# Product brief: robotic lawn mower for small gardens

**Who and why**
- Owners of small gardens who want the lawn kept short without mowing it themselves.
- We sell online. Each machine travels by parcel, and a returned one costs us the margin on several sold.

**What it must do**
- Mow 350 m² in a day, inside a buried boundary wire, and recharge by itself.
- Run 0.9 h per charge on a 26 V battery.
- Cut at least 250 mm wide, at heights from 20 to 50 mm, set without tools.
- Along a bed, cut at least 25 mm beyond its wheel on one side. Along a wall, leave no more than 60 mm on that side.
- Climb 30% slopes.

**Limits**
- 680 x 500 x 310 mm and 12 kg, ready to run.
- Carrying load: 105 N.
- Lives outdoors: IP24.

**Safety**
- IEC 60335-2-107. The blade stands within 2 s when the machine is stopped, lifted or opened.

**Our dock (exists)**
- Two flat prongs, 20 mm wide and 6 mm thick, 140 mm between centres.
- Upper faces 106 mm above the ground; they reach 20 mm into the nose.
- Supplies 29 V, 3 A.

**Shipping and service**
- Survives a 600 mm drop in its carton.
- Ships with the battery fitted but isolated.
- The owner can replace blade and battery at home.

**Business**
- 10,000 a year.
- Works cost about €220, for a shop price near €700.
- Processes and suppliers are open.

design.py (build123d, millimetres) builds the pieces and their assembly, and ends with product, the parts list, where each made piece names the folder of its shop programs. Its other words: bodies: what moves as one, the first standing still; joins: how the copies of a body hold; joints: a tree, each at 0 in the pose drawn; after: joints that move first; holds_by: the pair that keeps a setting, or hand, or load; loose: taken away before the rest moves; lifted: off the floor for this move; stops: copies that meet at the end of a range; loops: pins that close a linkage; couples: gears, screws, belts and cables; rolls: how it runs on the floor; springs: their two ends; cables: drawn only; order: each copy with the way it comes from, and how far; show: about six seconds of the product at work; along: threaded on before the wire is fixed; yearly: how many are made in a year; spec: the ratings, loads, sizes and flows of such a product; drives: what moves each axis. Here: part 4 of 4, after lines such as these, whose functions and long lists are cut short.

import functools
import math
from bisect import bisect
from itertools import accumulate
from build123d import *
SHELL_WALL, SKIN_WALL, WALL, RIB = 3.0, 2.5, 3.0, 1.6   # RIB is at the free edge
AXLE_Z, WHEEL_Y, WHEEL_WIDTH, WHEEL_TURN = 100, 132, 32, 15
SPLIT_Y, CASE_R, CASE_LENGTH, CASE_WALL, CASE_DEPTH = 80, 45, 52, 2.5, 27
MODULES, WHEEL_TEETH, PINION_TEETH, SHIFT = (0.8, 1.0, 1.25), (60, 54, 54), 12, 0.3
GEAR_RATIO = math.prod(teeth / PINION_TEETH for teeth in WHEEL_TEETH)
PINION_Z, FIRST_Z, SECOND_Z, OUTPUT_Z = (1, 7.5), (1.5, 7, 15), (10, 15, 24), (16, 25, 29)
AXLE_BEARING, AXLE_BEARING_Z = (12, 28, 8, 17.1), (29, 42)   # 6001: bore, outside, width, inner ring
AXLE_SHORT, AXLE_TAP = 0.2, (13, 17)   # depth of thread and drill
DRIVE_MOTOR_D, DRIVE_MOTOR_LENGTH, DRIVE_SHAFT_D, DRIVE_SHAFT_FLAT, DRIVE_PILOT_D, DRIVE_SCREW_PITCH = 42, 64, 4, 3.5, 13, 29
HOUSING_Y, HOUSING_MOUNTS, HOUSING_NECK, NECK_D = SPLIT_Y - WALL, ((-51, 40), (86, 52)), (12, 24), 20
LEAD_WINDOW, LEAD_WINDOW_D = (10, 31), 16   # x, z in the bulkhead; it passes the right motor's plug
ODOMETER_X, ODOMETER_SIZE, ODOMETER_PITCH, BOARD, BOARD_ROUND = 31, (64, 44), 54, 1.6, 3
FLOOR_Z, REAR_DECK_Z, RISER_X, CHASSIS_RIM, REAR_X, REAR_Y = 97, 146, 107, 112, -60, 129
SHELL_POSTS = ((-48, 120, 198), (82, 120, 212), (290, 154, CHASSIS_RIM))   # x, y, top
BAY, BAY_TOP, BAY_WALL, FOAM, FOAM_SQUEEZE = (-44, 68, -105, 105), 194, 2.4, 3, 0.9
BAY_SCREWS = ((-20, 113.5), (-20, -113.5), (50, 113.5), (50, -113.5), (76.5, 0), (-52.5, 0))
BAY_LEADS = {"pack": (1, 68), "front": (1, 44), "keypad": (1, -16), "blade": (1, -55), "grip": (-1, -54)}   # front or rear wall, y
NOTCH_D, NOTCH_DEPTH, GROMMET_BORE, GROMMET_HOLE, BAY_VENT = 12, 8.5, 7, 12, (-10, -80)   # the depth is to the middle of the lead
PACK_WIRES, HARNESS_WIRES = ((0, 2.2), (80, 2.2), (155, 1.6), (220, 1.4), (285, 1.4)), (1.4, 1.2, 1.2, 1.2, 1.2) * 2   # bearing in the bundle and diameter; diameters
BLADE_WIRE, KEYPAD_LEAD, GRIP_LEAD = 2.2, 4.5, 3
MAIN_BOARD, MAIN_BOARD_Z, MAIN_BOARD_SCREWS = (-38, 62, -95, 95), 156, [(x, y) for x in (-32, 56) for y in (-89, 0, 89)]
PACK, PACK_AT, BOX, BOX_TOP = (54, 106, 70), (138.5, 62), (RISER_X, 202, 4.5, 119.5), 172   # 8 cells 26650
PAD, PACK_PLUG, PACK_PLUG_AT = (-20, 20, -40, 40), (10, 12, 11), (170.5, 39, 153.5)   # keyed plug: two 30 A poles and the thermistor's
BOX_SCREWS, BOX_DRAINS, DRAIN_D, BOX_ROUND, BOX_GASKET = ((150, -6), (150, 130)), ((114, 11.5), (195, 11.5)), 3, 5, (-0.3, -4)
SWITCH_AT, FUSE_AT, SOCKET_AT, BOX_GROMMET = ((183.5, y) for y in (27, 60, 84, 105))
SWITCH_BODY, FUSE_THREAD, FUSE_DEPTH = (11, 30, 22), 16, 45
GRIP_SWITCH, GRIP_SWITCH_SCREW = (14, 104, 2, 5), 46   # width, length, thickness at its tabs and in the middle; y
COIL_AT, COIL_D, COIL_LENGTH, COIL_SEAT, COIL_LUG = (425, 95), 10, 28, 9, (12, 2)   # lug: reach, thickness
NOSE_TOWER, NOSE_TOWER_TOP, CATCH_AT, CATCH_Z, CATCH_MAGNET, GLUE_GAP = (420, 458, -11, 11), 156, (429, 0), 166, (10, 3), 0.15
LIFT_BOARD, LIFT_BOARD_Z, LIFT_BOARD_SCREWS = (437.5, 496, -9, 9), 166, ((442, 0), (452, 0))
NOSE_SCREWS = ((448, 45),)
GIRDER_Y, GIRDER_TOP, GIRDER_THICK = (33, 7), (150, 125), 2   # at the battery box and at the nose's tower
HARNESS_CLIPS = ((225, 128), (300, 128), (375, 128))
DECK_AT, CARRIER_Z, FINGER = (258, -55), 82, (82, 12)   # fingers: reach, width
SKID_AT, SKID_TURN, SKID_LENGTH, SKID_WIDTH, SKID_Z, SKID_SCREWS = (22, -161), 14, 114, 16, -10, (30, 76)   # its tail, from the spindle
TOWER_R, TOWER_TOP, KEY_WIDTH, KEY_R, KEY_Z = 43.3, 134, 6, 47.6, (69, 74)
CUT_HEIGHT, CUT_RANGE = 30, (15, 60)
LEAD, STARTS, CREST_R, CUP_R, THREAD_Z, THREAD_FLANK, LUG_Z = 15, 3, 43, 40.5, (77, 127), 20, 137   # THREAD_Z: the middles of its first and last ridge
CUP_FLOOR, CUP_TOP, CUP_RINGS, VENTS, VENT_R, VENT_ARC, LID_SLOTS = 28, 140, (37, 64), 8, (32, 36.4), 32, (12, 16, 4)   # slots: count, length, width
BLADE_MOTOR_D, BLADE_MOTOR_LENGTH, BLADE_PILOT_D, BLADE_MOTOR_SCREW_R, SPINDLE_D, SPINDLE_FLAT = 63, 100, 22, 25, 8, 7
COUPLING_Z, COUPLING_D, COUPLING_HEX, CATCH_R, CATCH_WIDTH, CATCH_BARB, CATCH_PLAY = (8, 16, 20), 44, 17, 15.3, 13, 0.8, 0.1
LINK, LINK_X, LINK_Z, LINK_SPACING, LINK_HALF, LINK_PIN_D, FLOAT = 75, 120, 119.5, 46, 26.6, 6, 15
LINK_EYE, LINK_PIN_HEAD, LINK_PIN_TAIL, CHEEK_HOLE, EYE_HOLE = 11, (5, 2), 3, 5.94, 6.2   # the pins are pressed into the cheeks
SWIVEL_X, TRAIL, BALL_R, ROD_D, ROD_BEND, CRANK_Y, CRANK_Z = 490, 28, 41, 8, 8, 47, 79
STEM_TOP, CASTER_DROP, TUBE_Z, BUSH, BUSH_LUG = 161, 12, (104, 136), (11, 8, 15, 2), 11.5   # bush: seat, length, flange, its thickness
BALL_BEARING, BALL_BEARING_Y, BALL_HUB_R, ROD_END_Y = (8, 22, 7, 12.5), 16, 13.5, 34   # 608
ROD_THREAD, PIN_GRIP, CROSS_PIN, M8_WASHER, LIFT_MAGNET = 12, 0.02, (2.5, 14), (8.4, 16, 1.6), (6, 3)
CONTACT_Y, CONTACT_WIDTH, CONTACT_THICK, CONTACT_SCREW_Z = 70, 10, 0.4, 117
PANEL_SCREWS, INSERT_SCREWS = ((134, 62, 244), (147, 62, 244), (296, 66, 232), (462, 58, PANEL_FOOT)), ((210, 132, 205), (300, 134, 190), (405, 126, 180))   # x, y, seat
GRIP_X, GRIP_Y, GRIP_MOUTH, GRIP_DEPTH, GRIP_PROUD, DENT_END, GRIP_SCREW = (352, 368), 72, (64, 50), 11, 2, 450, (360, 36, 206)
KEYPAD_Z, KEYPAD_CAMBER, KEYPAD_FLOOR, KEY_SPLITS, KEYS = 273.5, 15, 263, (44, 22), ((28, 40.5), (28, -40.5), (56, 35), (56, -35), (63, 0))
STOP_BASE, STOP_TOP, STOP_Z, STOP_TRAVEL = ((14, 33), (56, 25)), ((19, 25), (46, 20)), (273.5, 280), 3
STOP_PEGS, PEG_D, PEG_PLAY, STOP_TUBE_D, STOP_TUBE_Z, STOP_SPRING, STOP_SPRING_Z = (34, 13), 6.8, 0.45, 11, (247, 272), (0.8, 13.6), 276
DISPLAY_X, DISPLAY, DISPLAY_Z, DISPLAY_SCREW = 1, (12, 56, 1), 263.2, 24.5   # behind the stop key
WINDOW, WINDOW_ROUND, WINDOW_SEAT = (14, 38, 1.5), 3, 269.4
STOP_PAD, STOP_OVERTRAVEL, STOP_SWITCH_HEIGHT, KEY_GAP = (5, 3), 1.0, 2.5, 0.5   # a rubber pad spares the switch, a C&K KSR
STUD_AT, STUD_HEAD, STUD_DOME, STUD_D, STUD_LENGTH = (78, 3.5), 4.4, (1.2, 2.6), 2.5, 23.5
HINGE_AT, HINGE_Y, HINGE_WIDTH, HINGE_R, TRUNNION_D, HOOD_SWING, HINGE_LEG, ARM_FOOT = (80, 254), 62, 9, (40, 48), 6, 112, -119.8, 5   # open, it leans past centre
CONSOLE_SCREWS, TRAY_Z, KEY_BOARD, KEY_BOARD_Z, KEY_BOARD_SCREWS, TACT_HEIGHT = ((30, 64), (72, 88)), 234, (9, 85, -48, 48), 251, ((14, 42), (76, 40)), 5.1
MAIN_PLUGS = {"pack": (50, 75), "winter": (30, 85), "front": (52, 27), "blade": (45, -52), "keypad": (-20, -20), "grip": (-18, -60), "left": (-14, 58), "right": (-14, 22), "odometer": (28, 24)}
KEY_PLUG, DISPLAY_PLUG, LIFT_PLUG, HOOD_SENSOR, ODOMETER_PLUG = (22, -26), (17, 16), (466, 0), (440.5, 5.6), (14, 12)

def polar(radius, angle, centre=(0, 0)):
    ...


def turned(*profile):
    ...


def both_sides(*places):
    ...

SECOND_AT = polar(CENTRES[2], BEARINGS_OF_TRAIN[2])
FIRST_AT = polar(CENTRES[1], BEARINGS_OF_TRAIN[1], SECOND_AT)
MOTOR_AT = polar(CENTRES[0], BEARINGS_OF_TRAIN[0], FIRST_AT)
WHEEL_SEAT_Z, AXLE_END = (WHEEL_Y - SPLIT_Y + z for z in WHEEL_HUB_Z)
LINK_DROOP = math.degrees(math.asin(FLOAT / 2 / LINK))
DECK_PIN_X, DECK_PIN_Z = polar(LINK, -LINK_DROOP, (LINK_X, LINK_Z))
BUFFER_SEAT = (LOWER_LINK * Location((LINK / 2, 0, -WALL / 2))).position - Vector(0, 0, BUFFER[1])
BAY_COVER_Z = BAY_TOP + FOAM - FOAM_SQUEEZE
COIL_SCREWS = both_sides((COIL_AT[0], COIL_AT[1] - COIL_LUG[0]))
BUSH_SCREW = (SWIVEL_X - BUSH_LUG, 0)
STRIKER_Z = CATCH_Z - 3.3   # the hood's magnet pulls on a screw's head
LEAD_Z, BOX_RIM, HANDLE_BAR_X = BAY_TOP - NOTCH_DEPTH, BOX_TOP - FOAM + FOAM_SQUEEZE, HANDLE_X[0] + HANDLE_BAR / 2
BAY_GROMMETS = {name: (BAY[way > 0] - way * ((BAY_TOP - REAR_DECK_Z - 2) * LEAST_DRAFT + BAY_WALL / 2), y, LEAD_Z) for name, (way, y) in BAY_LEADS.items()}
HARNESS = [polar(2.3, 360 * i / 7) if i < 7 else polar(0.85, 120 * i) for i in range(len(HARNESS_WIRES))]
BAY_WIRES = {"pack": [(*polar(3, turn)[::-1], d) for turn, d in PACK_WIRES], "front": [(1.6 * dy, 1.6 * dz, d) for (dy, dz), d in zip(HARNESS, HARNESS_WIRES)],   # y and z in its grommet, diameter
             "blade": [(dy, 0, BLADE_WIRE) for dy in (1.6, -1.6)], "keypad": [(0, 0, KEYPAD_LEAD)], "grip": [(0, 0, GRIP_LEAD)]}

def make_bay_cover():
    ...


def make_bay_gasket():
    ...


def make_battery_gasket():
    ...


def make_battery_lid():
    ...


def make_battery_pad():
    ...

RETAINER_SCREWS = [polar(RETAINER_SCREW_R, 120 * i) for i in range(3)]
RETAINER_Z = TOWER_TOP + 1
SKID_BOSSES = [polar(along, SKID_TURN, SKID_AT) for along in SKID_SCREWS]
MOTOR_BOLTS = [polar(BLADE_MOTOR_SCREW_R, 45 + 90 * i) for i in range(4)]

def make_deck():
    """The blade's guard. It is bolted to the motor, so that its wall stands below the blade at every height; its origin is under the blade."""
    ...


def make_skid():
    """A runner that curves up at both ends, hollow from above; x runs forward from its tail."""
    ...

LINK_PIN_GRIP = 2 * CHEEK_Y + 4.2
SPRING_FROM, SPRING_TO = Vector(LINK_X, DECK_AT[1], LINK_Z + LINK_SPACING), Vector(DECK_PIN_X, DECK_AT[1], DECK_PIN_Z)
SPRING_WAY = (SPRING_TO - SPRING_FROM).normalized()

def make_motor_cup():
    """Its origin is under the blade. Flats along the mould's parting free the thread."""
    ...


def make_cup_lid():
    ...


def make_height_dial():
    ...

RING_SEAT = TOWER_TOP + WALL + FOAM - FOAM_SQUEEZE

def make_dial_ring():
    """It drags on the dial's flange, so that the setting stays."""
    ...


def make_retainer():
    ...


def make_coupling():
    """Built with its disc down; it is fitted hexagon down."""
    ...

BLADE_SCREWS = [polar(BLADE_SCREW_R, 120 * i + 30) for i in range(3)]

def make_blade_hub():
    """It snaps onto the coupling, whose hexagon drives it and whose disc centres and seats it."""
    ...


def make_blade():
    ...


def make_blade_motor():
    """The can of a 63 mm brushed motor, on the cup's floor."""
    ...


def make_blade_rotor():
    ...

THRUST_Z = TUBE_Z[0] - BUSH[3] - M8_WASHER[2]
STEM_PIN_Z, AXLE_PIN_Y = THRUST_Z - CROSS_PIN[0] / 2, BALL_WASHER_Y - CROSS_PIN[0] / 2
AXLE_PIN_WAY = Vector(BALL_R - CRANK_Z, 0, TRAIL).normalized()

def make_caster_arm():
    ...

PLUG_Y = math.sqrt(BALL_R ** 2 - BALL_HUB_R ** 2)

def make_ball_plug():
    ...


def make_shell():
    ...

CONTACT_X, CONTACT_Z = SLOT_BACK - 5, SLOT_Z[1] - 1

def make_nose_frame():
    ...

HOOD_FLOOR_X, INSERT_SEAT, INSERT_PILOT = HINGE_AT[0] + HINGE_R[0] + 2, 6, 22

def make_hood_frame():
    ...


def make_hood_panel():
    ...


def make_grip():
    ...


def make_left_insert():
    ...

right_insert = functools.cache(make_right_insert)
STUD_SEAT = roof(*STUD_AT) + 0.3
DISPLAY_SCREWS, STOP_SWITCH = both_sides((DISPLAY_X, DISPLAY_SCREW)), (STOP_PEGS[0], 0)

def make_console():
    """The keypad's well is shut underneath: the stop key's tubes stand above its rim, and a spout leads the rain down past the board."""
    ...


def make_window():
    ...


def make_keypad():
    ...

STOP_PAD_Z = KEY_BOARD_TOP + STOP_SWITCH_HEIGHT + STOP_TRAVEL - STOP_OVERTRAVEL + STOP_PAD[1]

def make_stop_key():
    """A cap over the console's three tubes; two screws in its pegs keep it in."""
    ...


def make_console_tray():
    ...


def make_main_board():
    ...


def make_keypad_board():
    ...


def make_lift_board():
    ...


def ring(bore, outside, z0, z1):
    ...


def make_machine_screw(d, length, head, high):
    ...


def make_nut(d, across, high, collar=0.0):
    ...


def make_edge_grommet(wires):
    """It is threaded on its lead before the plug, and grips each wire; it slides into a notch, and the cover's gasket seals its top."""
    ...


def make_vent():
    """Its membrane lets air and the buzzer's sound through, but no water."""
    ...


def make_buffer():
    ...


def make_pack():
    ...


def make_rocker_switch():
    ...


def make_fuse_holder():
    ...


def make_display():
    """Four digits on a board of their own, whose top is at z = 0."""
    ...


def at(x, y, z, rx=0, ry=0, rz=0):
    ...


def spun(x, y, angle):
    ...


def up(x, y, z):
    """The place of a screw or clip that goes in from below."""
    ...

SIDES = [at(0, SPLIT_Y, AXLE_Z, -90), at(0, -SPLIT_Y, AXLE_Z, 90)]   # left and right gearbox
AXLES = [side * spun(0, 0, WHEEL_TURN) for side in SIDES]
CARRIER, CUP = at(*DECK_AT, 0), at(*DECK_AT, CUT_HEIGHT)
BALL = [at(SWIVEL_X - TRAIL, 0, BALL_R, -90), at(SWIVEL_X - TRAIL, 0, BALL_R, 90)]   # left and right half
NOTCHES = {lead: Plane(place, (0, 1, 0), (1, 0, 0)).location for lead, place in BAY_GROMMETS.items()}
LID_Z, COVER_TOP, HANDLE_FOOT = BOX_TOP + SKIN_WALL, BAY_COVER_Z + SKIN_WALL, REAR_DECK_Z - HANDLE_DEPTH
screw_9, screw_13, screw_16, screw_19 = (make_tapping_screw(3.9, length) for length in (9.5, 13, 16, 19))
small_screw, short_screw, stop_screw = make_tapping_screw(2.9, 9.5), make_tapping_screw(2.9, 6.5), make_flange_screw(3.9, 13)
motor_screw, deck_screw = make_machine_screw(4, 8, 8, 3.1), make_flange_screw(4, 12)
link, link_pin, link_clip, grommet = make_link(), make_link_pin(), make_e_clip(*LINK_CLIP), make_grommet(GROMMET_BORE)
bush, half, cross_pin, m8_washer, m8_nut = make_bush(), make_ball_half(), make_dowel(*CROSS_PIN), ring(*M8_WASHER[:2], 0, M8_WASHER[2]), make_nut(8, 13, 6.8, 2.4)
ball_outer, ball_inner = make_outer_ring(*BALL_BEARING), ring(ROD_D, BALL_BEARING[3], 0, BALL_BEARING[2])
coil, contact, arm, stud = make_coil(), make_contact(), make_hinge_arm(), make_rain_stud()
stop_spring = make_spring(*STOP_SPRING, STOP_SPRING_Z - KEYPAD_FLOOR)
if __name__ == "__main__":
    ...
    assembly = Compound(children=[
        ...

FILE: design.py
        at(*BUFFER_SEAT) * make_buffer(),  # Buffer-1
        CARRIER * make_height_dial(),  # Height dial-1
        CARRIER * at(0, 0, RING_SEAT - FOAM) * make_dial_ring(),  # Dial ring-1
        CARRIER * make_retainer(),  # Retainer-1
        *[CARRIER * at(x, y, RETAINER_Z + WALL) * screw_13 for x, y in RETAINER_SCREWS],  # Retainer screw
        CUP * make_motor_cup(),  # Motor cup-1
        CUP * at(0, 0, CUP_TOP) * make_cup_lid(),  # Cup lid-1
        CUP * at(0, 0, CUP_TOP) * grommet,  # Cup grommet-1
        CUP * make_blade_motor(),  # Blade motor-1
        CUP * make_deck(),  # Deck-1
        CUP * spun(*SKID_AT, SKID_TURN) * make_skid(),  # Skid-1
        *[CUP * at(x, y, WALL) * screw_9 for x, y in SKID_BOSSES],  # Skid screw
        *[CUP * up(x, y, CUP_FLOOR - WALL) * deck_screw for x, y in MOTOR_BOLTS],  # Blade motor screw
        CUP * make_blade_rotor(),  # Blade rotor-1
        CUP * up(0, 0, COUPLING_Z[2]) * make_coupling(),  # Coupling-1
        CUP * up(0, 0, COUPLING_Z[0]) * ring(5.3, 10, 0, 1),  # Coupling washer-1
        CUP * up(0, 0, COUPLING_Z[0] - 1) * make_machine_screw(5, 10, 9.5, 2.75),  # Coupling screw-1
        CUP * make_blade_hub(),  # Blade hub-1
        CUP * make_blade(),  # Blade-1
        *[CUP * up(x, y, 0) * screw_13 for x, y in BLADE_SCREWS],  # Blade screw

        up(SWIVEL_X, 0, TUBE_Z[0]) * bush,  # Caster bush-1
        at(SWIVEL_X, 0, TUBE_Z[1]) * bush,  # Caster bush-2
        up(*BUSH_SCREW, TUBE_Z[0] - BUSH[3]) * small_screw,  # Bush screw-1
        at(*BUSH_SCREW, TUBE_Z[1] + BUSH[3]) * small_screw,  # Bush screw-2
        at(SWIVEL_X, 0, 0) * make_caster_arm(),  # Caster arm-1
        at(SWIVEL_X, 0, THRUST_Z) * m8_washer,  # Caster washer-1
        BALL[1] * at(0, 0, BALL_BEARING_Y + BALL_BEARING[2]) * m8_washer,  # Caster washer-2
        at(SWIVEL_X, -CROSS_PIN[1] / 2, STEM_PIN_Z, -90) * cross_pin,  # Caster pin-1
        Plane((SWIVEL_X - TRAIL, AXLE_PIN_Y, BALL_R), z_dir=AXLE_PIN_WAY).location * at(0, 0, -CROSS_PIN[1] / 2) * cross_pin,  # Caster pin-2
        at(SWIVEL_X, 0, TUBE_Z[1] + BUSH[3] + CASTER_DROP) * m8_nut,  # Caster nut-1
        BALL[0] * at(0, 0, BALL_BEARING_Y + BALL_BEARING[2]) * m8_nut,  # Caster nut-2
        at(SWIVEL_X, 0, STEM_TOP) * ring(0, LIFT_MAGNET[0], 0, LIFT_MAGNET[1]),  # Lift magnet-1
        *[place * half for place in BALL],  # Ball half
        *[place * at(0, 0, BALL_BEARING_Y) * ball_outer for place in BALL],  # Ball bearing
        *[place * at(0, 0, BALL_BEARING_Y) * ball_inner for place in BALL],  # Ball bearing inner ring
        BALL[0] * ring(M8_WASHER[0], 12, -BALL_BEARING_Y, BALL_BEARING_Y),  # Ball spacer-1
        BALL[0] * at(0, 0, PLUG_Y) * make_ball_plug(),  # Ball plug-1
        at(0, 0, LIFT_BOARD_Z) * make_lift_board(),  # Lift board-1
        *[at(x, y, LIFT_BOARD_Z + BOARD) * small_screw for x, y in LIFT_BOARD_SCREWS],  # Lift board screw
        *[at(x, y, FLOOR_Z + WALL, rz=math.copysign(90, -y)) * coil for x, y in both_sides(COIL_AT)],  # Wire coil
        *[at(x, y, FLOOR_Z + WALL + COIL_SEAT + COIL_LUG[1]) * small_screw for x, y in COIL_SCREWS],  # Coil screw

        at(0, 0, MAIN_BOARD_Z) * make_main_board(),  # Main board-1
        *[at(x, y, MAIN_BOARD_Z + BOARD) * small_screw for x, y in MAIN_BOARD_SCREWS],  # Main board screw
        at(0, 0, BAY_COVER_Z - FOAM) * make_bay_gasket(),  # Bay gasket-1
        at(0, 0, BAY_COVER_Z) * make_bay_cover(),  # Bay cover-1
        NOTCHES["pack"] * make_edge_grommet(BAY_WIRES["pack"]),  # Bay grommet-1
        NOTCHES["front"] * make_edge_grommet(BAY_WIRES["front"]),  # Harness grommet-1
        NOTCHES["blade"] * make_edge_grommet(BAY_WIRES["blade"]),  # Blade lead grommet-1
        NOTCHES["keypad"] * make_edge_grommet(BAY_WIRES["keypad"]),  # Keypad lead grommet-1
        NOTCHES["grip"] * make_edge_grommet(BAY_WIRES["grip"]),  # Grip lead grommet-1
        at(*BAY_VENT, BAY_COVER_Z) * make_vent(),  # Vent plug-1
        *[at(x, y, COVER_TOP) * screw_13 for x, y in BAY_SCREWS],  # Bay screw
        at(*PACK_AT, FLOOR_Z + WALL) * make_pack(),  # Battery-1
        at(*PACK_AT, BOX_TOP - FOAM) * make_battery_pad(),  # Battery pad-1
        at(0, 0, BOX_TOP - FOAM) * make_battery_gasket(),  # Battery gasket-1
        at(0, 0, BOX_TOP) * make_battery_lid(),  # Battery lid-1
        at(*BOX_GROMMET, BOX_TOP) * grommet,  # Lid grommet-1
        at(*SWITCH_AT, LID_Z) * make_rocker_switch(),  # Main switch-1
        at(*FUSE_AT, LID_Z) * make_fuse_holder(),  # Fuse holder-1
        up(*FUSE_AT, BOX_TOP) * make_nut(FUSE_THREAD, 24, 8),  # Fuse nut-1
        at(*SOCKET_AT, LID_Z) * turned((2.8, 2), (5, 2), (5, 0), (4, 0), (4, -8), (3.25, -8), (3.25, -13), (0, -13), (0, -7), (2.8, -7)),  # Winter socket-1
        up(*SOCKET_AT, BOX_TOP) * make_nut(8, 13, 4),  # Socket nut-1
        at(*SOCKET_AT, LID_Z) * turned((0, 4), (7, 4), (7, 0), (4.9, 0), (4.9, 2), (2.9, 2), (2.9, -2), (0, -2)),  # Socket cap-1
        *[at(x, y, LID_Z) * screw_13 for x, y in BOX_SCREWS],  # Lid screw

        at(0, 0, 0) * make_shell(),  # Shell-1
        *[up(x, side * y, z - WALL) * screw_13 for x, y, z in SHELL_POSTS for side in (-1, 1)],  # Shell screw
        at(0, 0, 0) * make_nose_frame(),  # Nose frame-1
        *[up(x, y, FLOOR_Z - WALL) * screw_13 for x, y in both_sides(*NOSE_SCREWS)],  # Nose screw
        *[at(CONTACT_X - CONTACT_THICK, side * CONTACT_Y, CONTACT_Z) * contact for side in (-1, 1)],  # Charging contact
        *[at(CONTACT_X - CONTACT_THICK, side * CONTACT_Y, CONTACT_SCREW_Z, 0, -90) * small_screw for side in (-1, 1)],  # Contact screw
        at(0, 0, 0) * make_console(),  # Console-1
        at(0, 0, 0) * make_keypad(),  # Keypad-1
        at(0, 0, 0) * make_stop_key(),  # Stop key-1
        at(*STOP_SWITCH, STOP_PAD_Z) * ring(0, STOP_PAD[0], -STOP_PAD[1], 0),  # Stop pad-1
        *[at(x, y, KEYPAD_FLOOR) * stop_spring for x, y in both_sides(STOP_PEGS)],  # Stop spring
        *[up(x, y, STOP_TUBE_Z[0]) * stop_screw for x, y in both_sides(STOP_PEGS)],  # Stop screw
        at(0, 0, WINDOW_SEAT) * make_window(),  # Window-1
        at(DISPLAY_X, 0, DISPLAY_Z) * make_display(),  # Display-1
        *[up(x, y, DISPLAY_Z - DISPLAY[2]) * short_screw for x, y in DISPLAY_SCREWS],  # Display screw
        *[at(x, y, STUD_SEAT) * stud for x, y in both_sides(STUD_AT)],  # Rain stud
        at(0, 0, 0) * make_console_tray(),  # Console tray-1
        at(0, 0, KEY_BOARD_Z) * make_keypad_board(),  # Keypad board-1
        *[up(x, y, KEY_BOARD_Z) * small_screw for x, y in both_sides(*KEY_BOARD_SCREWS)],  # Keypad board screw
        *[up(x, y, TRAY_Z - SKIN_WALL) * screw_16 for x, y in both_sides(*CONSOLE_SCREWS)],  # Console screw

        at(0, 0, 0) * make_hood_frame(),  # Hood frame-1
        at(0, 0, 0) * make_hood_panel(),  # Hood panel-1
        at(0, 0, 0) * make_grip(),  # Hood grip-1
        at(0, 0, 0) * right_insert(),  # Right insert-1
        at(0, 0, 0) * make_left_insert(),  # Left insert-1
        *[at(HINGE_AT[0], side * HINGE_Y, HINGE_AT[1], 90) * arm for side in (-1, 1)],  # Hinge arm
        *[up(x, side * y, z - SKIN_WALL - ARM_FOOT) * screw_19 for x, y, z in PANEL_SCREWS[:2] for side in (-1, 1)],  # Hinge screw
        *[up(x, side * y, z - SKIN_WALL) * screw_13 for x, y, z in (*PANEL_SCREWS[2:], GRIP_SCREW) for side in (-1, 1)],  # Panel screw
        *[up(x, side * y, z - INSERT_SEAT) * screw_16 for x, y, z in INSERT_SCREWS for side in (-1, 1)],  # Insert screw
        at(*CATCH_AT, CATCH_Z + 0.2) * ring(0, CATCH_MAGNET[0], 0, CATCH_MAGNET[1]),  # Catch magnet-1
        at(*CATCH_AT, STRIKER_Z) * screw_9,  # Catch screw-1
    ])


def made(name, material, finish):
    return {name: {"folder": name.lower().replace(" ", "_"), "material": material, "finish": finish}}


def copies(name, *numbers):
    return [f"{name}-{n}" for n in numbers]


def every(name, count):
    return copies(name, *range(1, count + 1))


def put(names, way=None, travel=0, **more):
    return {"put": [names] if isinstance(names, str) else names, **({"from": way, "travel": travel} if way else {}), **more}


def world(place, *point):
    return [round(v, 3) for v in (place * at(*point)).position]


def tapped(d, pitch, start, end):
    return {"male": False, "d": d, "pitch": pitch, "from": list(start), "to": list(end)}


def screwed(d, pitch, length):
    return {"male": True, "d": d, "pitch": pitch, "from": [0, 0, 0], "to": [0, 0, -length]}


def cable(d, colour, *points, body="frame"):
    """A lead through points of (x, y, z), or of (body, x, y, z); it heads from the point before toward the point after."""
    stops = [(p[0], Vector(p[1:])) if isinstance(p[0], str) else (body, Vector(p)) for p in points]
    through = []
    for i, (on, here) in enumerate(stops):
        before, after = (stops[max(i - 1, 0)][1] - here), (stops[min(i + 1, len(stops) - 1)][1] - here)
        straight = [way for way in (-before, after) if way.length and max(map(abs, way)) > 0.999 * way.length]
        heading = (straight[0] if straight else after.normalized() if i == 0 else -before if i == len(stops) - 1 else after.normalized() - before.normalized()).normalized()
        through.append([on, [round(v, 2) for v in here], [round(v, 3) for v in heading]])
    return {"d": d, "finish": f"{colour} plastic", "through": through}


UP, DOWN, AHEAD, ASTERN, LEFT, RIGHT = [0, 0, 1], [0, 0, -1], [1, 0, 0], [-1, 0, 0], [0, 1, 0], [0, -1, 0]
HANDS = ((1, "left", LEFT, RIGHT), (2, "right", RIGHT, LEFT))   # copy, side, outward, inward
RED, YELLOW, GREY, DARK, BLACK = "#d9281a plastic", "#f9cc0a plastic", "#77787c plastic", "#3c3d40 plastic", "black plastic"
WHEEL_MOTOR = "brushed DC motor 42 x 64, 24 V 25 W, 4050 rpm"
BLADE_MOTOR = "brushed DC motor 63 x 100, 24 V 200 W in forced air, 4000 rpm, with thermal cut-out"
BOARD_TOP = MAIN_BOARD_Z + BOARD
EDGE_GROMMETS = ("Bay grommet", "Harness grommet", "Blade lead grommet", "Keypad lead grommet", "Grip lead grommet")


def gearbox_steps(n, side, out, inward):
    inner, outer = 2 * n - 1, 2 * n
    clip_way = Vector(world(AXLES[n - 1], 16, 0, 0)) - AXLES[n - 1].position
    return [{"group": f"{side} motor", "steps": [
                put(f"Gear cover-{n}"), put([f"Wheel motor-{n}", f"Wheel rotor-{n}"], inward, 25), put(copies("Wheel motor screw", inner, outer), out, 20),
                put(f"Motor pinion-{n}", out, 15), put(f"Odometer magnet-{n}", inward, 10), put(f"Case gasket-{inner}", out, 15), put(f"Case gasket-{outer}", inward, 80)]},
            {"group": f"{side} cluster", "steps": [put(f"Second cluster-{n}"), put(f"Cluster bush-{n}", inward, 15)]},
            {"group": f"{side} gearbox", "steps": [
                put(f"Gear case-{n}"), put(copies("Gear pin", inner, outer), inward, 40),
                put([f"Axle bearing-{inner}", f"Axle bearing inner ring-{inner}"], inward, 50), put([f"Axle bearing-{outer}", f"Axle bearing inner ring-{outer}"], out, 25),
                put(f"Shaft seal-{n}", out, 15), put(f"Axle-{n}", out, 55), put(f"Output gear-{n}", inward, 40),
                put(f"Axle clip-{n}", path=[list(clip_way), [30 * v for v in inward]]), put(f"@{side} cluster", inward, 40), put(f"First cluster-{n}", inward, 30),
                put(f"@{side} motor", inward, 25), put(copies("Cover screw", 3 * n - 2, 3 * n - 1, 3 * n), inward, 90)]}]


def link_pin_steps(n):
    return [put(f"Link pin-{n}", path=[[0, -LINK_PIN_GRIP - LINK_PIN_TAIL, 0], [0, 0, 120]]), put(f"Link clip-{n}", UP, 120)]


def into_bay(grommet, plug, wire=0, pin=(0, 0)):
    """The last stretch of a lead: through its grommet in the bay's wall, and down to its pin of a plug."""
    (x, y, z), (u, v), way, (dy, dz, _) = BAY_GROMMETS[grommet], map(sum, zip(MAIN_PLUGS[plug], pin)), BAY_LEADS[grommet][0], BAY_WIRES[grommet][wire]
    return [(x + way * 10, y + dy, z + dz), (x - way * 3, y + dy, z + dz), (u, v, BOARD_TOP + 10), (u, v, BOARD_TOP)]


def from_pack(dy):
    x, y, z = PACK_PLUG_AT
    return [(x + 2, y + dy, z), (x + 2, y + dy, z - 6)]


def from_box(plug, wire, pin):
    """A lead out of the battery box, beside the others."""
    (dx, dy), (x, y) = polar(2.2, PACK_WIRES[wire][0]), BOX_GROMMET
    return [(x + dx, y + dy, BOX_TOP - 8), (x + dx, y + dy, LID_Z + 4), (x - 14, y + dy - 2, 192 + dx), (100, 74 + dy, 189 + dx), *into_bay("pack", plug, wire, pin)]


def from_nose(i):
    """One of the front harness's ten wires, through the clips along the left wall."""
    dy, dz = HARNESS[i]
    y, z = HARNESS_CLIPS[0][1] + dy, FLOOR_Z + WALL + 3.3 + dz
    clips = [(x + way, y, z) for x, _ in HARNESS_CLIPS[::-1] for way in (6, -6)]
    return [(402, y - 6, z + 8), *clips[:2], (350, y, z + 7.5), *clips[2:], (190, 134 + dy, 128 + dz), (150, 141 + dy, 160 + dz), (112, 131 + dy, 172 + dz), (97 - dy, 108, 174 + dz), (97 - dy, 68, 176 + dz),
            *into_bay("front", "front", i, (1.5 - 3 * (i // 5), 6 - 3 * (i % 5)))]


def from_drive(plug, turn, r=5.5):
    """A lead up through the drive housing's neck and the main board."""
    (x, y), (u, v) = polar(r, turn, HOUSING_NECK), MAIN_PLUGS[plug]
    return [(x, y, AXLE_Z + CASE_R - 7), (x, y, BOARD_TOP + 3), ((x + u) / 2, (y + v) / 2 + y - HOUSING_NECK[1], BOARD_TOP + 16), (u, v + y - HOUSING_NECK[1], BOARD_TOP)]


OVER_GIRDER = (GIRDER_Y[1], GIRDER_TOP[1] + 6)   # y, z at which leads cross it
TERMINAL_Y, FUSE_TAB_Z, SWITCH_TAB_Z = SPLIT_Y - WALL - DRIVE_MOTOR_LENGTH - 3, LID_Z - FUSE_DEPTH - 8, LID_Z - SWITCH_BODY[2] - 8
product = {
    "name": "Robotic lawn mower",
    "yearly": 10000,
    "pieces": {
        **made("Shell", "PP", RED), **made("Hood frame", "ASA", RED), **made("Hood panel", "ASA", RED), **made("Hood grip", "ASA", BLACK),
        **made("Right insert", "ASA", YELLOW), **made("Left insert", "ASA", YELLOW), **made("Hinge arm", "PA6-GF30", BLACK),
        **made("Console", "ASA", GREY), **made("Keypad", "rubber EPDM", "#2a2b2d plastic"), **made("Stop key", "ASA", RED), **made("Rain stud", "brass C260", "brass"),
        **made("Console tray", "PP-GF30", BLACK), **made("Stop spring", "stainless steel 304", "stainless steel"), **made("Window", "PC", "clear"),
        **made("Nose frame", "ASA", DARK), **made("Charging contact", "stainless spring steel 301", "stainless steel"),
        **made("Chassis", "PP-GF30", BLACK), **made("Handle", "PP-GF30", BLACK), **made("Bay cover", "PP-GF30", BLACK), **made("Bay gasket", "foam", "black rubber"),
        **made("Battery lid", "PP-GF30", BLACK), **made("Battery pad", "foam", "black rubber"), **made("Battery gasket", "foam", "black rubber"),
        **made("Drive housing", "PP-GF30", BLACK), **made("Gear case", "PA6-GF30", BLACK), **made("Gear cover", "PA6-GF30", BLACK), **made("Case gasket", "foam", "black rubber"),
        **made("Motor pinion", "sintered steel", "steel"), **made("First cluster", "acetal (POM)", "white plastic"),
        **made("Second cluster", "sintered steel", "steel"), **made("Output gear", "sintered steel", "steel"),
        "Axle": {**made("Axle", "stainless steel 303", "stainless steel")["Axle"], "threads": [tapped(6, 1, (0, 0, AXLE_END - AXLE_SHORT), (0, 0, AXLE_END - AXLE_SHORT - AXLE_TAP[0]))]},
        **made("Wheel", "PP-GF30", BLACK), **made("Tyre", "TPE", "black rubber"), **made("Wheel cap", "ASA", YELLOW),
        **made("Deck carrier", "PP-GF30", BLACK), **made("Deck", "PP", BLACK), **made("Skid", "PP", BLACK), **made("Link", "PA6-GF30", BLACK), **made("Link pin", "cold-heading steel C10C", "zinc steel"),
        **made("Float spring", "stainless steel 304", "stainless steel"), **made("Height dial", "acetal (POM)", YELLOW), **made("Retainer", "PA6-GF30", BLACK), **made("Dial ring", "foam", "black rubber"),
        **made("Motor cup", "PA6-GF30", BLACK), **made("Cup lid", "PP", BLACK), **made("Coupling", "sintered steel", "blackened steel"),
        **made("Blade hub", "PA6-GF30", BLACK), **made("Blade", "steel C45", "zinc steel"),
        **made("Caster arm", "steel C45", "zinc steel"), **made("Caster bush", "acetal (POM)", BLACK), **made("Ball half", "PP", BLACK), **made("Ball plug", "TPE", BLACK),
        **made("Main board", "FR4", "green plastic"), **made("Keypad board", "FR4", "green plastic"), **made("Lift board", "FR4", "green plastic"), **made("Odometer board", "FR4", "green plastic"),

        "Wheel motor": {"bought": WHEEL_MOTOR, "finish": "zinc steel", "material": "steel", "grams": 250,
                        "threads": [tapped(4, 0.7, (0, side * DRIVE_SCREW_PITCH / 2, 0), (0, side * DRIVE_SCREW_PITCH / 2, -7)) for side in (-1, 1)]},
        "Wheel rotor": {"bought": WHEEL_MOTOR, "finish": "steel", "material": "steel", "grams": 140},
        "Blade motor": {"bought": BLADE_MOTOR, "finish": "blackened steel", "material": "steel", "grams": 850,
                        "threads": [tapped(4, 0.7, (*p, CUP_FLOOR + WALL), (*p, CUP_FLOOR + WALL + 9)) for p in MOTOR_BOLTS]},
        "Blade rotor": {"bought": BLADE_MOTOR, "finish": "steel", "material": "steel", "grams": 550, "threads": [tapped(5, 0.8, (0, 0, COUPLING_Z[0] + 0.3), (0, 0, COUPLING_Z[0] + 11.5))]},
        "Battery": {"bought": "LiFePO4 battery pack 8 x 26650, 25.6 V 3 Ah, with protection board, thermistor and keyed 30 A plug", "finish": "blue plastic", "material": "plastic", "grams": 780},
        "Main switch": {"bought": "sealed rocker switch 30 x 11, 20 A 28 V DC, IP65", "finish": BLACK, "material": "plastic", "grams": 12},
        "Fuse holder": {"bought": "sealed panel fuse holder M16, 30 A, with 20 A fuse 6.3 x 32", "finish": BLACK, "material": "plastic", "grams": 18, "threads": [screwed(FUSE_THREAD, 1, 13)]},
        "Fuse nut": {"bought": "ISO4035 M16x1"}, "Winter socket": {"bought": "JACK 5.5x2.1"}, "Socket nut": {"bought": "ISO4035 M8x1"},
        "Socket cap": {"bought": "rubber cap for a 5.5 x 2.1 socket", "finish": "black rubber", "material": "rubber EPDM", "grams": 0.6},
        "Grip switch": {"bought": "sealed ribbon switch 14 x 104, four-wire, closes at 5 N", "finish": "black rubber", "material": "plastic", "grams": 10},
        "Display": {"bought": "four-digit LED display module 12 x 56, I2C, 3.3 V 30 mA", "finish": BLACK, "material": "plastic", "grams": 4},
        "Wire coil": {"bought": "ferrite pick-up coil 10 x 28 with mounting lug, 150 mH", "finish": "copper", "material": "ferrite", "grams": 14},
        "Odometer magnet": {"bought": "ferrite ring magnet 4 x 12 x 4, two poles", "finish": "blackened steel", "material": "ferrite", "grams": 2},
        "Lift magnet": {"bought": "MAGNET 6x3"}, "Catch magnet": {"bought": "MAGNET 10x3"}, "Stop pad": {"bought": "FOOT 5x3"},
        "Buffer": {"bought": "push-in rubber buffer 10 x 3 for a 5 hole", "finish": "black rubber", "material": "rubber EPDM", "grams": 0.4},
        **{name: {"bought": f"ball bearing {size}-2RS", "finish": "steel", "material": "steel", "grams": grams} for name, size, grams in (
            ("Axle bearing", 6001, 15), ("Axle bearing inner ring", 6001, 7), ("Ball bearing", 608, 8), ("Ball bearing inner ring", 608, 4))},
        "Ball spacer": {"bought": "spacer sleeve 8.4 x 12 x 32 for M8", "finish": "zinc steel", "material": "steel", "grams": 14},
        "Cluster bush": {"bought": "oil-filled sintered bronze bush 5 x 8 x 12", "finish": "bronze", "material": "sintered bronze", "grams": 2.5},
        "Shaft seal": {"bought": "radial shaft seal 16 x 30 x 7, NBR", "finish": "black rubber", "material": "rubber NBR", "grams": 5},
        "Neck ring": {"bought": "ORING 20x1.3"},
        **{name: {"bought": "rubber grommet 7 x 12 x 2.5", "finish": "black rubber", "material": "rubber EPDM", "grams": 1} for name in ("Lid grommet", "Cup grommet")},
        **{name: {"bought": f"U-shaped rubber grommet for a 12 notch, {len(wires)} x {max(d for *_, d in wires)} hole", "finish": "black rubber", "material": "rubber EPDM", "grams": 1} for name, wires in zip(EDGE_GROMMETS, BAY_WIRES.values())},
        "Vent plug": {"bought": "push-in membrane vent for a 12 hole", "finish": "grey plastic", "material": "rubber EPDM", "grams": 1},
        "Gear pin": {"bought": "ISO2338 5x35"}, "Caster pin": {"bought": "ISO2338 2.5x14"}, "Axle clip": {"bought": "DIN6799 9"}, "Link clip": {"bought": "DIN6799 5"},
        "Caster washer": {"bought": "ISO7089 M8"}, "Caster nut": {"bought": "ISO7040 M8"}, "Coupling washer": {"bought": "ISO7089 M5"}, "Coupling screw": {"bought": "ISO7380 M5x10 with locking patch"},
        "Wheel washer": {"bought": "large washer ISO 7094 M6, 6.6 x 22 x 2", "finish": "zinc steel", "material": "steel", "grams": 5}, "Wheel screw": {"bought": "ISO7380 M6x12 with locking patch"},
        "Wheel motor screw": {"bought": "ISO7045 M4x8 with locking patch"},
        "Blade motor screw": {"bought": "flange-head screw M4 x 12 with locking patch", "finish": "zinc steel", "material": "steel", "grams": 2, "threads": [screwed(4, 0.7, 12)]},
        "Stop screw": {"bought": "flange-head thread-forming screw 3.9 x 13", "finish": "stainless steel", "material": "stainless steel", "grams": 2, "threads": [screwed(3.9, -1.8, 13)]},
        **{f"{name} screw": {"bought": "TAPPING 2.9x9.5"} for name in ("Odometer", "Lift board", "Main board", "Keypad board", "Contact", "Coil", "Bush", "Grip switch")}, "Display screw": {"bought": "TAPPING 2.9x6.5"},
        **{f"{name} screw": {"bought": "TAPPING 3.9x13"} for name in ("Handle", "Housing", "Cover", "Retainer", "Blade", "Bay", "Lid", "Shell", "Nose", "Panel")},
        **{f"{name} screw": {"bought": "TAPPING 3.9x16"} for name in ("Gearbox", "Console", "Insert")}, "Hinge screw": {"bought": "TAPPING 3.9x19"},
        **{f"{name} screw": {"bought": "TAPPING 3.9x9.5"} for name in ("Catch", "Skid")},
    },
    "bodies": {
        "frame": ["Chassis-1"],
        **{f"{side} wheel": [f"{name}-{n}" for name in ("Wheel", "Tyre", "Wheel cap", "Wheel washer", "Wheel screw", "Axle", "Axle clip", "Output gear")] + copies("Axle bearing inner ring", 2 * n - 1, 2 * n) for n, side, *_ in HANDS},
        **{f"{side} second": [f"Second cluster-{n}", f"Cluster bush-{n}"] for n, side, *_ in HANDS},
        **{f"{side} first": [f"First cluster-{n}"] for n, side, *_ in HANDS},
        **{f"{side} rotor": [f"Wheel rotor-{n}", f"Motor pinion-{n}", f"Odometer magnet-{n}"] for n, side, *_ in HANDS},
        "lower link": ["Link-1"], "upper link": ["Link-2"],
        "carrier": ["Deck carrier-1", "Retainer-1", *every("Retainer screw", 3), "Dial ring-1", *copies("Link pin", 3, 4), *copies("Link clip", 3, 4)],
        "dial": ["Height dial-1"],
        "cup": ["Motor cup-1", "Cup lid-1", "Cup grommet-1", "Blade motor-1", *every("Blade motor screw", 4), "Deck-1", "Skid-1", *every("Skid screw", 2)],
        "blade": ["Blade rotor-1", "Coupling-1", "Coupling washer-1", "Coupling screw-1", "Blade hub-1", "Blade-1", *every("Blade screw", 3)],
        "caster": ["Caster arm-1", "Lift magnet-1", "Ball spacer-1", *(c for name in ("Caster washer", "Caster pin", "Caster nut", "Ball bearing inner ring") for c in every(name, 2))],
        "ball": [*every("Ball half", 2), *every("Ball bearing", 2), "Ball plug-1"],
        "hood": ["Hood frame-1", "Hood panel-1", "Hood grip-1", "Right insert-1", "Left insert-1", *every("Hinge arm", 2), *every("Hinge screw", 4), *every("Panel screw", 6), *every("Insert screw", 6), "Catch magnet-1"],
        "stop key": ["Stop key-1", "Stop pad-1", *every("Stop screw", 2)],
        "socket cap": ["Socket cap-1"],
    },
    "joins": [
        *(join for n in (1, 2) for join in (
            [f"Tyre-{n}", f"Wheel-{n}", "overmould"], [f"Wheel cap-{n}", f"Wheel-{n}", "snap"], [f"Shaft seal-{n}", f"Gear case-{n}", "press"],
            [f"Cluster bush-{n}", f"Second cluster-{n}", "press"], [f"Motor pinion-{n}", f"Wheel rotor-{n}", "press"], [f"Odometer magnet-{n}", f"Wheel rotor-{n}", "glue"],
            *([f"{name}-{k}", f"Gear case-{n}", "press"] for name in ("Gear pin", "Axle bearing") for k in (2 * n - 1, 2 * n)),
            [f"Caster pin-{n}", "Caster arm-1", "press"], [f"Ball bearing-{n}", f"Ball half-{n}", "press"],
            [f"Link pin-{n}", "Chassis-1", "press"], [f"Link pin-{n + 2}", "Deck carrier-1", "press"],
            [f"Rain stud-{n}", "Console-1", "press"], [f"Rain stud-{n}", "Keypad board-1", "solder"])),
        ["Ball half-1", "Ball half-2", "weld"], ["Ball plug-1", "Ball half-1", "snap"], ["Lift magnet-1", "Caster arm-1", "glue"],
        ["Blade hub-1", "Coupling-1", "snap"], ["Cup lid-1", "Motor cup-1", "snap"],
        ["Main switch-1", "Battery lid-1", "press"],   # it snaps in by its own wings
        ["Window-1", "Console-1", "glue"],
        ["Keypad-1", "Console-1", "glue"], ["Catch magnet-1", "Hood frame-1", "glue"], ["Stop pad-1", "Stop key-1", "glue"],
    ],
    "joints": [
        *(joint for n, side, *_ in HANDS for joint in (
            {"name": f"{side} {name}", "type": "hinge", "on": "frame", "moves": f"{side} {name}", "at": world(SIDES[n - 1], *place, z), "axis": LEFT}
            for name, place, z in (("wheel", (0, 0), AXLE_BEARING_Z[1]), ("second", SECOND_AT, SECOND_Z[1]), ("first", FIRST_AT, FIRST_Z[1]), ("rotor", MOTOR_AT, -WALL)))),
        {"name": "float", "type": "hinge", "on": "frame", "moves": "lower link", "at": [LINK_X, DECK_AT[1], LINK_Z], "axis": RIGHT, "range": [0, 2 * LINK_DROOP]},
        {"name": "upper link", "type": "hinge", "on": "frame", "moves": "upper link", "at": [LINK_X, DECK_AT[1], LINK_Z + LINK_SPACING], "axis": RIGHT},
        {"name": "deck pivot", "type": "hinge", "on": "lower link", "moves": "carrier", "at": [DECK_PIN_X, DECK_AT[1], DECK_PIN_Z], "axis": RIGHT},
        {"name": "height dial", "type": "hinge", "on": "carrier", "moves": "dial", "at": [*DECK_AT, TOWER_TOP], "axis": DOWN,
         "range": [(h - CUT_HEIGHT) * 360 / LEAD for h in CUT_RANGE], "holds_by": ["Dial ring-1", "Height dial-1"]},
        {"name": "cutting height", "type": "slide", "on": "carrier", "moves": "cup", "at": [*DECK_AT, TOWER_TOP], "axis": UP, "range": [h - CUT_HEIGHT for h in CUT_RANGE]},
        {"name": "blade", "type": "hinge", "on": "cup", "moves": "blade", "at": [*DECK_AT, CUT_HEIGHT + CUP_FLOOR + WALL], "axis": DOWN},
        {"name": "caster", "type": "turn-slide", "on": "frame", "moves": "caster", "at": [SWIVEL_X, 0, TUBE_Z[0]], "axis": DOWN, "range": [0, CASTER_DROP], "holds_by": "load", "lifted": True},
        {"name": "ball", "type": "hinge", "on": "caster", "moves": "ball", "at": [SWIVEL_X - TRAIL, 0, BALL_R], "axis": LEFT},
        {"name": "hood", "type": "hinge", "on": "frame", "moves": "hood", "at": [HINGE_AT[0], 0, HINGE_AT[1]], "axis": RIGHT, "range": [0, HOOD_SWING], "holds_by": "hand"},
        {"name": "stop key", "type": "slide", "on": "frame", "moves": "stop key", "at": [*STOP_SWITCH, KEYPAD_FLOOR], "axis": DOWN, "range": [0, STOP_TRAVEL]},
        {"name": "socket cap", "type": "slide", "on": "frame", "moves": "socket cap", "at": [*SOCKET_AT, LID_Z], "axis": UP, "range": [0, 15], "after": {"hood": HOOD_SWING}, "loose": True},   # it is pulled off for the winter charger
    ],
    "loops": [{"between": ["upper link", "carrier"], "at": [DECK_PIN_X, DECK_AT[1], DECK_PIN_Z + LINK_SPACING], "axis": RIGHT}],
    "couples": [
        *({"follows": f"{side} {follower}", "drive": f"{side} {driver}", "ratio": -WHEEL_TEETH[stage] / PINION_TEETH, "between": [f"{small}-{n}", f"{large}-{n}"]} for n, side, *_ in HANDS
          for stage, follower, driver, small, large in ((2, "second", "wheel", "Second cluster", "Output gear"), (1, "first", "second", "First cluster", "Second cluster"), (0, "rotor", "first", "Motor pinion", "First cluster"))),
        {"follows": "cutting height", "drive": "height dial", "ratio": LEAD / 360, "starts": STARTS, "between": ["Motor cup-1", "Height dial-1"]},
    ],
    "stops": [
        {"joint": "float", "at": 0, "between": ["Link-1", "Buffer-1"]}, {"joint": "float", "at": 2 * LINK_DROOP, "between": ["Deck carrier-1", "Chassis-1"]},
        {"joint": "height dial", "at": (CUT_RANGE[0] - CUT_HEIGHT) * 360 / LEAD, "between": ["Motor cup-1", "Deck carrier-1"]},
        {"joint": "height dial", "at": (CUT_RANGE[1] - CUT_HEIGHT) * 360 / LEAD, "between": ["Motor cup-1", "Height dial-1"]},
        {"joint": "caster.slide", "at": 0, "between": ["Caster washer-1", "Caster bush-1"]}, {"joint": "caster.slide", "at": CASTER_DROP, "between": ["Caster nut-1", "Caster bush-2"]},
        {"joint": "hood", "at": 0, "between": ["Hood frame-1", "Chassis-1"]}, *({"joint": "hood", "at": HOOD_SWING, "between": [arm, "Console-1"]} for arm in every("Hinge arm", 2)),
        *({"joint": "stop key", "at": 0, "between": [screw, "Console-1"]} for screw in every("Stop screw", 2)), {"joint": "stop key", "at": STOP_TRAVEL, "between": ["Stop key-1", "Console-1"]},
    ],
    "springs": [
        {"copy": "Float spring-1", "from": ["frame", list(SPRING_FROM + SPRING_WAY * LINK_PIN_D / 2)], "to": ["carrier", list(SPRING_TO - SPRING_WAY * LINK_PIN_D / 2)]},
        *({"copy": f"Stop spring-{n}", "from": ["frame", [*place, KEYPAD_FLOOR]], "to": ["stop key", [*place, STOP_SPRING_Z]]} for n, place in enumerate(both_sides(STOP_PEGS), 1)),
    ],
    # Wheels: 0.059 N m at 4050 rpm through 101.25 : 1 at 80 %; their bridges limit the current to 2.6 A. Blade: 200 W at 4000 rpm.
    "drives": [
        *({"joint": f"{side} wheel", "by": [f"Wheel motor-{n}", f"Wheel rotor-{n}"], "rated": 4.5, "peak": 8, "speed": round(4050 * 6 / GEAR_RATIO)} for n, side, *_ in HANDS),
        {"joint": "blade", "by": ["Blade motor-1", "Blade rotor-1"], "rated": 0.48, "peak": 0.7, "speed": 4000 * 6},
    ],
    "rolls": {"along": AHEAD, "wheels": [["left wheel", "Tyre-1"], ["right wheel", "Tyre-2"], ["ball", "Ball half-1", "Ball half-2"]]},
    # Rails. Pack: 25.6 V from the battery through the 20 A fuse and the main switch to J1 of the main board; 13 A at rated output, 17.2 A at peak.
    #   Charge: 29 V, 3 A from the dock's contacts (front harness, J3) or 0.3 A from the winter socket (J2), through diodes and a switch to the pack.
    #   Logic: 5 V, 0.5 A from converter U2, which either the pack or the charger feeds, and 3.3 V from U6. Drive: the pack behind transistor Q2, for the wheels.
    # Latch U12 falls, and stays down, when the stop key's closed loop opens, the handle is gripped, the caster drops or the hood lifts. It cuts Drive, and drops relays K1 and K2.
    # Blade motor: K1 and transistor Q1, limited to 12 A, two wires to J4. Dropped, K1 parts it from the pack and turns on Q12, which shorts it and stops the blade within 1 s.
    # Wheel motors: bridges U3 and U4, 2.6 A peak, two wires each to J6 and J7; their measured current tells when the mower pushes on something.
    #   Dropped, K2 parts both motors from their bridges and shorts them, so that the mower only creeps on a slope.
    # Odometers: Hall switches on 5 V, four wires to J8. Wire coils: amplifier U5, front harness. Lift and hood sensors: Hall switches on 5 V, front harness.
    # Stop key, keys, display and rain studs: keypad board, its lead to J5. Grip switch: four-core lead to J10. Pack thermistor: twin lead to J2.
    # The leads are sealed in their grommets, and end in crimped plugs, tabs and rings
    "cables": [
        cable(2.2, "red", *from_pack(-4), (172, 36, 122), (174, 46, 111), (FUSE_AT[0] - 4, FUSE_AT[1], FUSE_TAB_Z)),
        cable(2.2, "red", (FUSE_AT[0] + 4, FUSE_AT[1], FUSE_TAB_Z), (190, 46, 112), (186, 34, 124), (SWITCH_AT[0], SWITCH_AT[1] + 5.5, SWITCH_TAB_Z)),
        cable(2.2, "red", (SWITCH_AT[0], SWITCH_AT[1] - 5.5, SWITCH_TAB_Z), (188, 24, 128), (194.5, 44, 122), (194.5, 78, 126), (188, 100, 146), *from_box("pack", 0, (0, -3.6))),
        cable(2.2, "black", *from_pack(0), (172, 54, 133), (174, 86, 138), *from_box("pack", 1, (0, 3.6))),
        cable(1.6, "white", *from_pack(4), (172, 56, 138), (173, 88, 146), *from_box("winter", 2, (2.5, 0))),
        *(cable(1.4, colour, (SOCKET_AT[0] + dx, SOCKET_AT[1], LID_Z - 13), (SOCKET_AT[0] + dx, 94, 150), *from_box("winter", wire, (du, 0))) for colour, dx, wire, du in (("red", -1.5, 3, -3.75), ("black", 1.5, 4, -1.25))),
        *(cable(BLADE_WIRE, colour, *(("cup", DECK_AT[0] + dx, DECK_AT[1] + dy, CUT_HEIGHT + CUP_TOP + dz) for dx, dz in ((0, CUP_FLOOR + WALL + BLADE_MOTOR_LENGTH - CUP_TOP), (0, 3), (-8, 11), (-20, 11))),
                (178, dy - 88, 208), (125, dy - 70, 196), *into_bay("blade", "blade", wire, (0, 2 * dy))) for wire, (colour, dy) in enumerate((("red", 1.25), ("black", -1.25)))),
        *(cable(1.5, colour, (MOTOR_AT[0] + dx, TERMINAL_Y, AXLE_Z - MOTOR_AT[1]), (MOTOR_AT[0] + dx, 8, 134), (MOTOR_AT[0] / 2 + 3 + dx / 4, 15, 137), *from_drive("left", turn)) for colour, dx, turn in (("red", -16, 72), ("black", 16, 0))),
        *(cable(1.5, colour, (MOTOR_AT[0] + dx, -TERMINAL_Y, AXLE_Z + MOTOR_AT[1]), (MOTOR_AT[0] - 4 + dx, -12, 110), (x, -16, 123), *((x, y, AXLE_Z + LEAD_WINDOW[1]) for y in (-7, 2)), (x - 3, 14, 130), *from_drive("right", turn))
          for colour, dx, x, turn in (("red", -16, LEAD_WINDOW[0] - 3, 150), ("black", 16, LEAD_WINDOW[0] - 1, 200))),
        *(cable(1, colour, (ODOMETER_PLUG[0] + 2 * i - 3, BOARD / 2, AXLE_Z - ODOMETER_PLUG[1]), (6.2 + 1.2 * i, 10, 94), (2.2 + 1.2 * i, 16, 118), *from_drive("odometer", 245 + 15 * i))
          for i, colour in enumerate(("red", "yellow", "green", "black"))),
        *(cable(1.2, colour, (COIL_AT[0], COIL_AT[1] + 3 * i, FLOOR_Z + WALL + COIL_LENGTH), (COIL_AT[0] - 4, COIL_AT[1] + 10 + 1.5 * i, 134), *from_nose(3 + i)) for i, colour in enumerate(("white", "blue"))),
        *(cable(1.2, colour, (COIL_AT[0] + 3 * i, -COIL_AT[1], FLOOR_Z + WALL + COIL_LENGTH), (COIL_AT[0] - 10 + 1.5 * i, -COIL_AT[1] + 8, 134), (406 + 1.5 * i, -40, 120), (406 + 1.5 * i, *OVER_GIRDER), (406 + 1.5 * i, 90, 110), *from_nose(8 + i))
          for i, colour in enumerate(("white", "blue"))),
        *(cable(1.2, colour, (LIFT_PLUG[0] + 2 * i - 3, LIFT_PLUG[1], LIFT_BOARD_Z), (LIFT_PLUG[0] + 1.5 * i - 2, 14, 152), (429 + 1.5 * i, 50, 120), (409.5 + 1.5 * i, 90, 114), *from_nose(wire))
          for i, (colour, wire) in enumerate((("red", 6), ("yellow", 1), ("green", 2), ("black", 7)))),
        cable(1.4, "red", (CONTACT_X - CONTACT_THICK, CONTACT_Y + 3.5, CONTACT_SCREW_Z), (452, 84, 118), (432, 112, 114), *from_nose(0)),
        cable(1.4, "black", (CONTACT_X - CONTACT_THICK, 3.5 - CONTACT_Y, CONTACT_SCREW_Z), (448, -60, 118), (416, -26, 124), (413, *OVER_GIRDER), (413, 70, 109), *from_nose(5)),
        cable(KEYPAD_LEAD, "grey", (*KEY_PLUG, KEY_BOARD_Z), (*KEY_PLUG, 229), (KEY_PLUG[0], -11, 214), (KEY_PLUG[0], 20, 214), (37, 35, 214),   # the loop lets the shell be raised to unplug it
              (52, 20, 214), (52, -1, 214), (67, -16, 214), (76, -16, 214), (91, -16, 200), *into_bay("keypad", "keypad")),
        *(cable(1, colour, *((x, DISPLAY_PLUG[1] + 2 * i - 3, z) for x, z in ((6, DISPLAY_Z - DISPLAY[2]), (6, 243), (11.5, 237.5), (DISPLAY_PLUG[0], 243), (DISPLAY_PLUG[0], KEY_BOARD_Z))))
          for i, colour in enumerate(("red", "yellow", "green", "black"))),
        cable(GRIP_LEAD, "black", (HANDLE_BAR_X + GRIP_SWITCH[0] / 2, -50, HANDLE_FOOT - 1.6), (-81, -50, HANDLE_FOOT - 1.6), (-68, -53, 130), (-66, -54, 170), *into_bay("grip", "grip")),
    ],
    "order": [
        *(step for hand in HANDS for step in gearbox_steps(*hand)),
        {"group": "drive", "steps": [
            put("Drive housing-1"), put("Odometer board-1", LEFT, 85), put(every("Odometer screw", 2), LEFT, 95), put("Neck ring-1", UP, 10),
            # the right gearbox goes first: its lead is drawn through the bulkhead and fed up the neck from the open left end
            *(step for n, side, out, _ in HANDS[::-1] for step in (put(f"@{side} gearbox", out, 80), put(copies("Gearbox screw", *range(4 * n - 3, 4 * n + 1)), out, 80)))]},
        {"group": "cup", "steps": [put("Motor cup-1"), put("Height dial-1", UP, 45, lead=LEAD, at=[*DECK_AT, 0])]},
        {"group": "cup lid", "steps": [put("Cup lid-1"), put("Cup grommet-1", UP, 10)]},
        {"group": "deck", "steps": [put("Deck-1"), put("Skid-1", DOWN, 20), put(every("Skid screw", 2), UP, 50)]},
        {"group": "mowing unit", "steps": [
            put("Deck carrier-1"), put("@cup", UP, 115), put("Dial ring-1", UP, 50), put("Retainer-1", UP, 50), put(every("Retainer screw", 3), UP, 55),
            put(["Blade motor-1", "Blade rotor-1"], UP, 140), put("@deck", DOWN, 35), put(every("Blade motor screw", 4), DOWN, 55),
            put("Coupling-1", DOWN, 35), put("Coupling washer-1", DOWN, 25), put("Coupling screw-1", DOWN, 35), put("@cup lid", UP, 12)]},
        {"group": "ball", "steps": [
            put("Ball half-1"), put("Ball half-2", RIGHT, 10), put(["Ball bearing-1", "Ball bearing inner ring-1"], LEFT, 30), put("Ball spacer-1", RIGHT, 60),
            put(["Ball bearing-2", "Ball bearing inner ring-2"], RIGHT, 30)]},
        {"group": "caster", "steps": [
            put("Caster arm-1"), put("Caster pin-1", LEFT, 20), put("Caster washer-1", UP, 70), put("Caster pin-2", list(AXLE_PIN_WAY), 20), put("Caster washer-2", LEFT, 70),
            put("@ball", LEFT, 80), put("Caster nut-2", LEFT, 25), put("Ball plug-1", LEFT, 12)]},
        {"group": "bay cover", "steps": [put("Bay cover-1"), put("Vent plug-1", UP, 15)]},
        {"group": "battery lid", "steps": [
            put("Battery lid-1"), put(["Main switch-1", "Fuse holder-1", "Winter socket-1", "Lid grommet-1"], UP, 65), put(["Fuse nut-1", "Socket nut-1"], DOWN, 60), put("Socket cap-1", UP, 20)]},
        {"group": "handle", "steps": [put("Handle-1"), put("Grip switch-1", DOWN, 10), put(every("Grip switch screw", 2), DOWN, 20)]},
        {"group": "hood", "steps": [
            put("Hood frame-1"), put("Catch magnet-1", DOWN, 90), put(["Right insert-1", "Left insert-1"], UP, 90), put(every("Insert screw", 6), DOWN, 125),
            put("Hood panel-1", UP, 100), put("Hood grip-1", UP, 75), put(every("Panel screw", 6), DOWN, 160), put(every("Hinge arm", 2), DOWN, 180), put(every("Hinge screw", 4), DOWN, 170)]},
        {"group": "stop key", "steps": [put("Stop key-1"), put("Stop pad-1", DOWN, 20)]},
        {"group": "console", "steps": [
            put("Console-1"), put([*every("Rain stud", 2), "Window-1", "Keypad-1", *every("Stop spring", 2)], UP, 30), put("@stop key", UP, 35), put(every("Stop screw", 2), DOWN, 60),
            put("Display-1", DOWN, 65), put(every("Display screw", 2), DOWN, 65), put("Keypad board-1", DOWN, 55), put(every("Keypad board screw", 4), DOWN, 60)]},
        {"group": "top", "steps": [
            put("Console tray-1"), put("Shell-1", UP, 240), put("@hood", UP, 130, turn={"at": [HINGE_AT[0], 0, HINGE_AT[1]], "axis": RIGHT, "angle": 60}), put("@console", UP, 70), put(every("Console screw", 4), DOWN, 220)]},
        {"group": "nose", "steps": [put("Nose frame-1"), put(every("Charging contact", 2), ASTERN, 50), put(every("Contact screw", 2), ASTERN, 40)]},
        {"group": "blade", "steps": [put("Blade hub-1"), put("Blade-1", DOWN, 10), put(every("Blade screw", 3), DOWN, 20)]},
        put("Chassis-1"), put("Caster bush-1", DOWN, 80), put("Bush screw-1", DOWN, 80),
        put(["Caster bush-2", *every("Wire coil", 2), "Catch screw-1", "Buffer-1"], UP, 110), put([*every("Coil screw", 2), "Bush screw-2"], UP, 110),
        put("@handle", DOWN, 115), put(every("Handle screw", 4), UP, 80), put("@drive", DOWN, 120), put(every("Housing screw", 4), UP, 80),
        put("@caster", DOWN, 130), put("Caster nut-1", UP, 65), put("Lift magnet-1", UP, 50), put("Lift board-1", UP, 45), put(every("Lift board screw", 2), UP, 55),
        put("Link-1", UP, 110), *link_pin_steps(1), put("@mowing unit", DOWN, 195), *link_pin_steps(3), put("Float spring-1", UP, 110), put("Link-2", UP, 80), *link_pin_steps(2), *link_pin_steps(4),
        put("Main board-1", UP, 60), put(every("Main board screw", 6), UP, 65),
        put("Battery-1", UP, 115), put(["Battery pad-1", "Battery gasket-1"], UP, 50), put("@battery lid", UP, 100), put(every("Lid screw", 2), UP, 55),
        put([f"{name}-1" for name in EDGE_GROMMETS], UP, 40), put("Bay gasket-1", UP, 40), put("@bay cover", UP, 40), put(every("Bay screw", 6), UP, 45),
        put("@top", UP, 185), put(every("Shell screw", 6), DOWN, 220), put("@nose", AHEAD, 70), put(every("Nose screw", 2), DOWN, 110), put("@blade", DOWN, 75),
        *(step for n, side, out, _ in HANDS for step in (
            {"group": f"{side} wheel", "steps": [put(f"Wheel-{n}"), put(f"Tyre-{n}", in_place="poured")]},   # the tyre is injected over the wheel in a mould
            put(f"@{side} wheel", out, 120), put(f"Wheel washer-{n}", out, 100), put(f"Wheel screw-{n}", out, 110), put(f"Wheel cap-{n}", out, 100))),
    ],
    "show": [
        {"move": {"hood": HOOD_SWING}, "seconds": 0.9}, {"move": {"height dial": 540}, "seconds": 1}, {"move": {"hood": 0}, "seconds": 0.7},
        {"move": {"blade": 2160, "roll": 450, "float": 2 * LINK_DROOP}, "seconds": 1.5, "steady": True},
        {"move": {"blade": 4320, "roll": 900, "float": 0}, "seconds": 1.5, "steady": True},
        {"move": {"stop key": STOP_TRAVEL, "blade": 4680}, "seconds": 0.3}, {"move": {"stop key": 0}, "seconds": 0.2},
        {"move": {"blade": 5760, "roll": 700, "caster.turn": 180}, "seconds": 1.1},
    ],
    "spec": {"size": [605, 440, 270], "grams": 10500, "volts": 26, "ip": 24, "run_hours": 0.9,
             "loads": [{"on": "Handle-1", "newtons": 105, "way": UP}, *({"joint": f"{side} wheel", "newton_metres": 8} for _, side, *_ in HANDS)]},
}
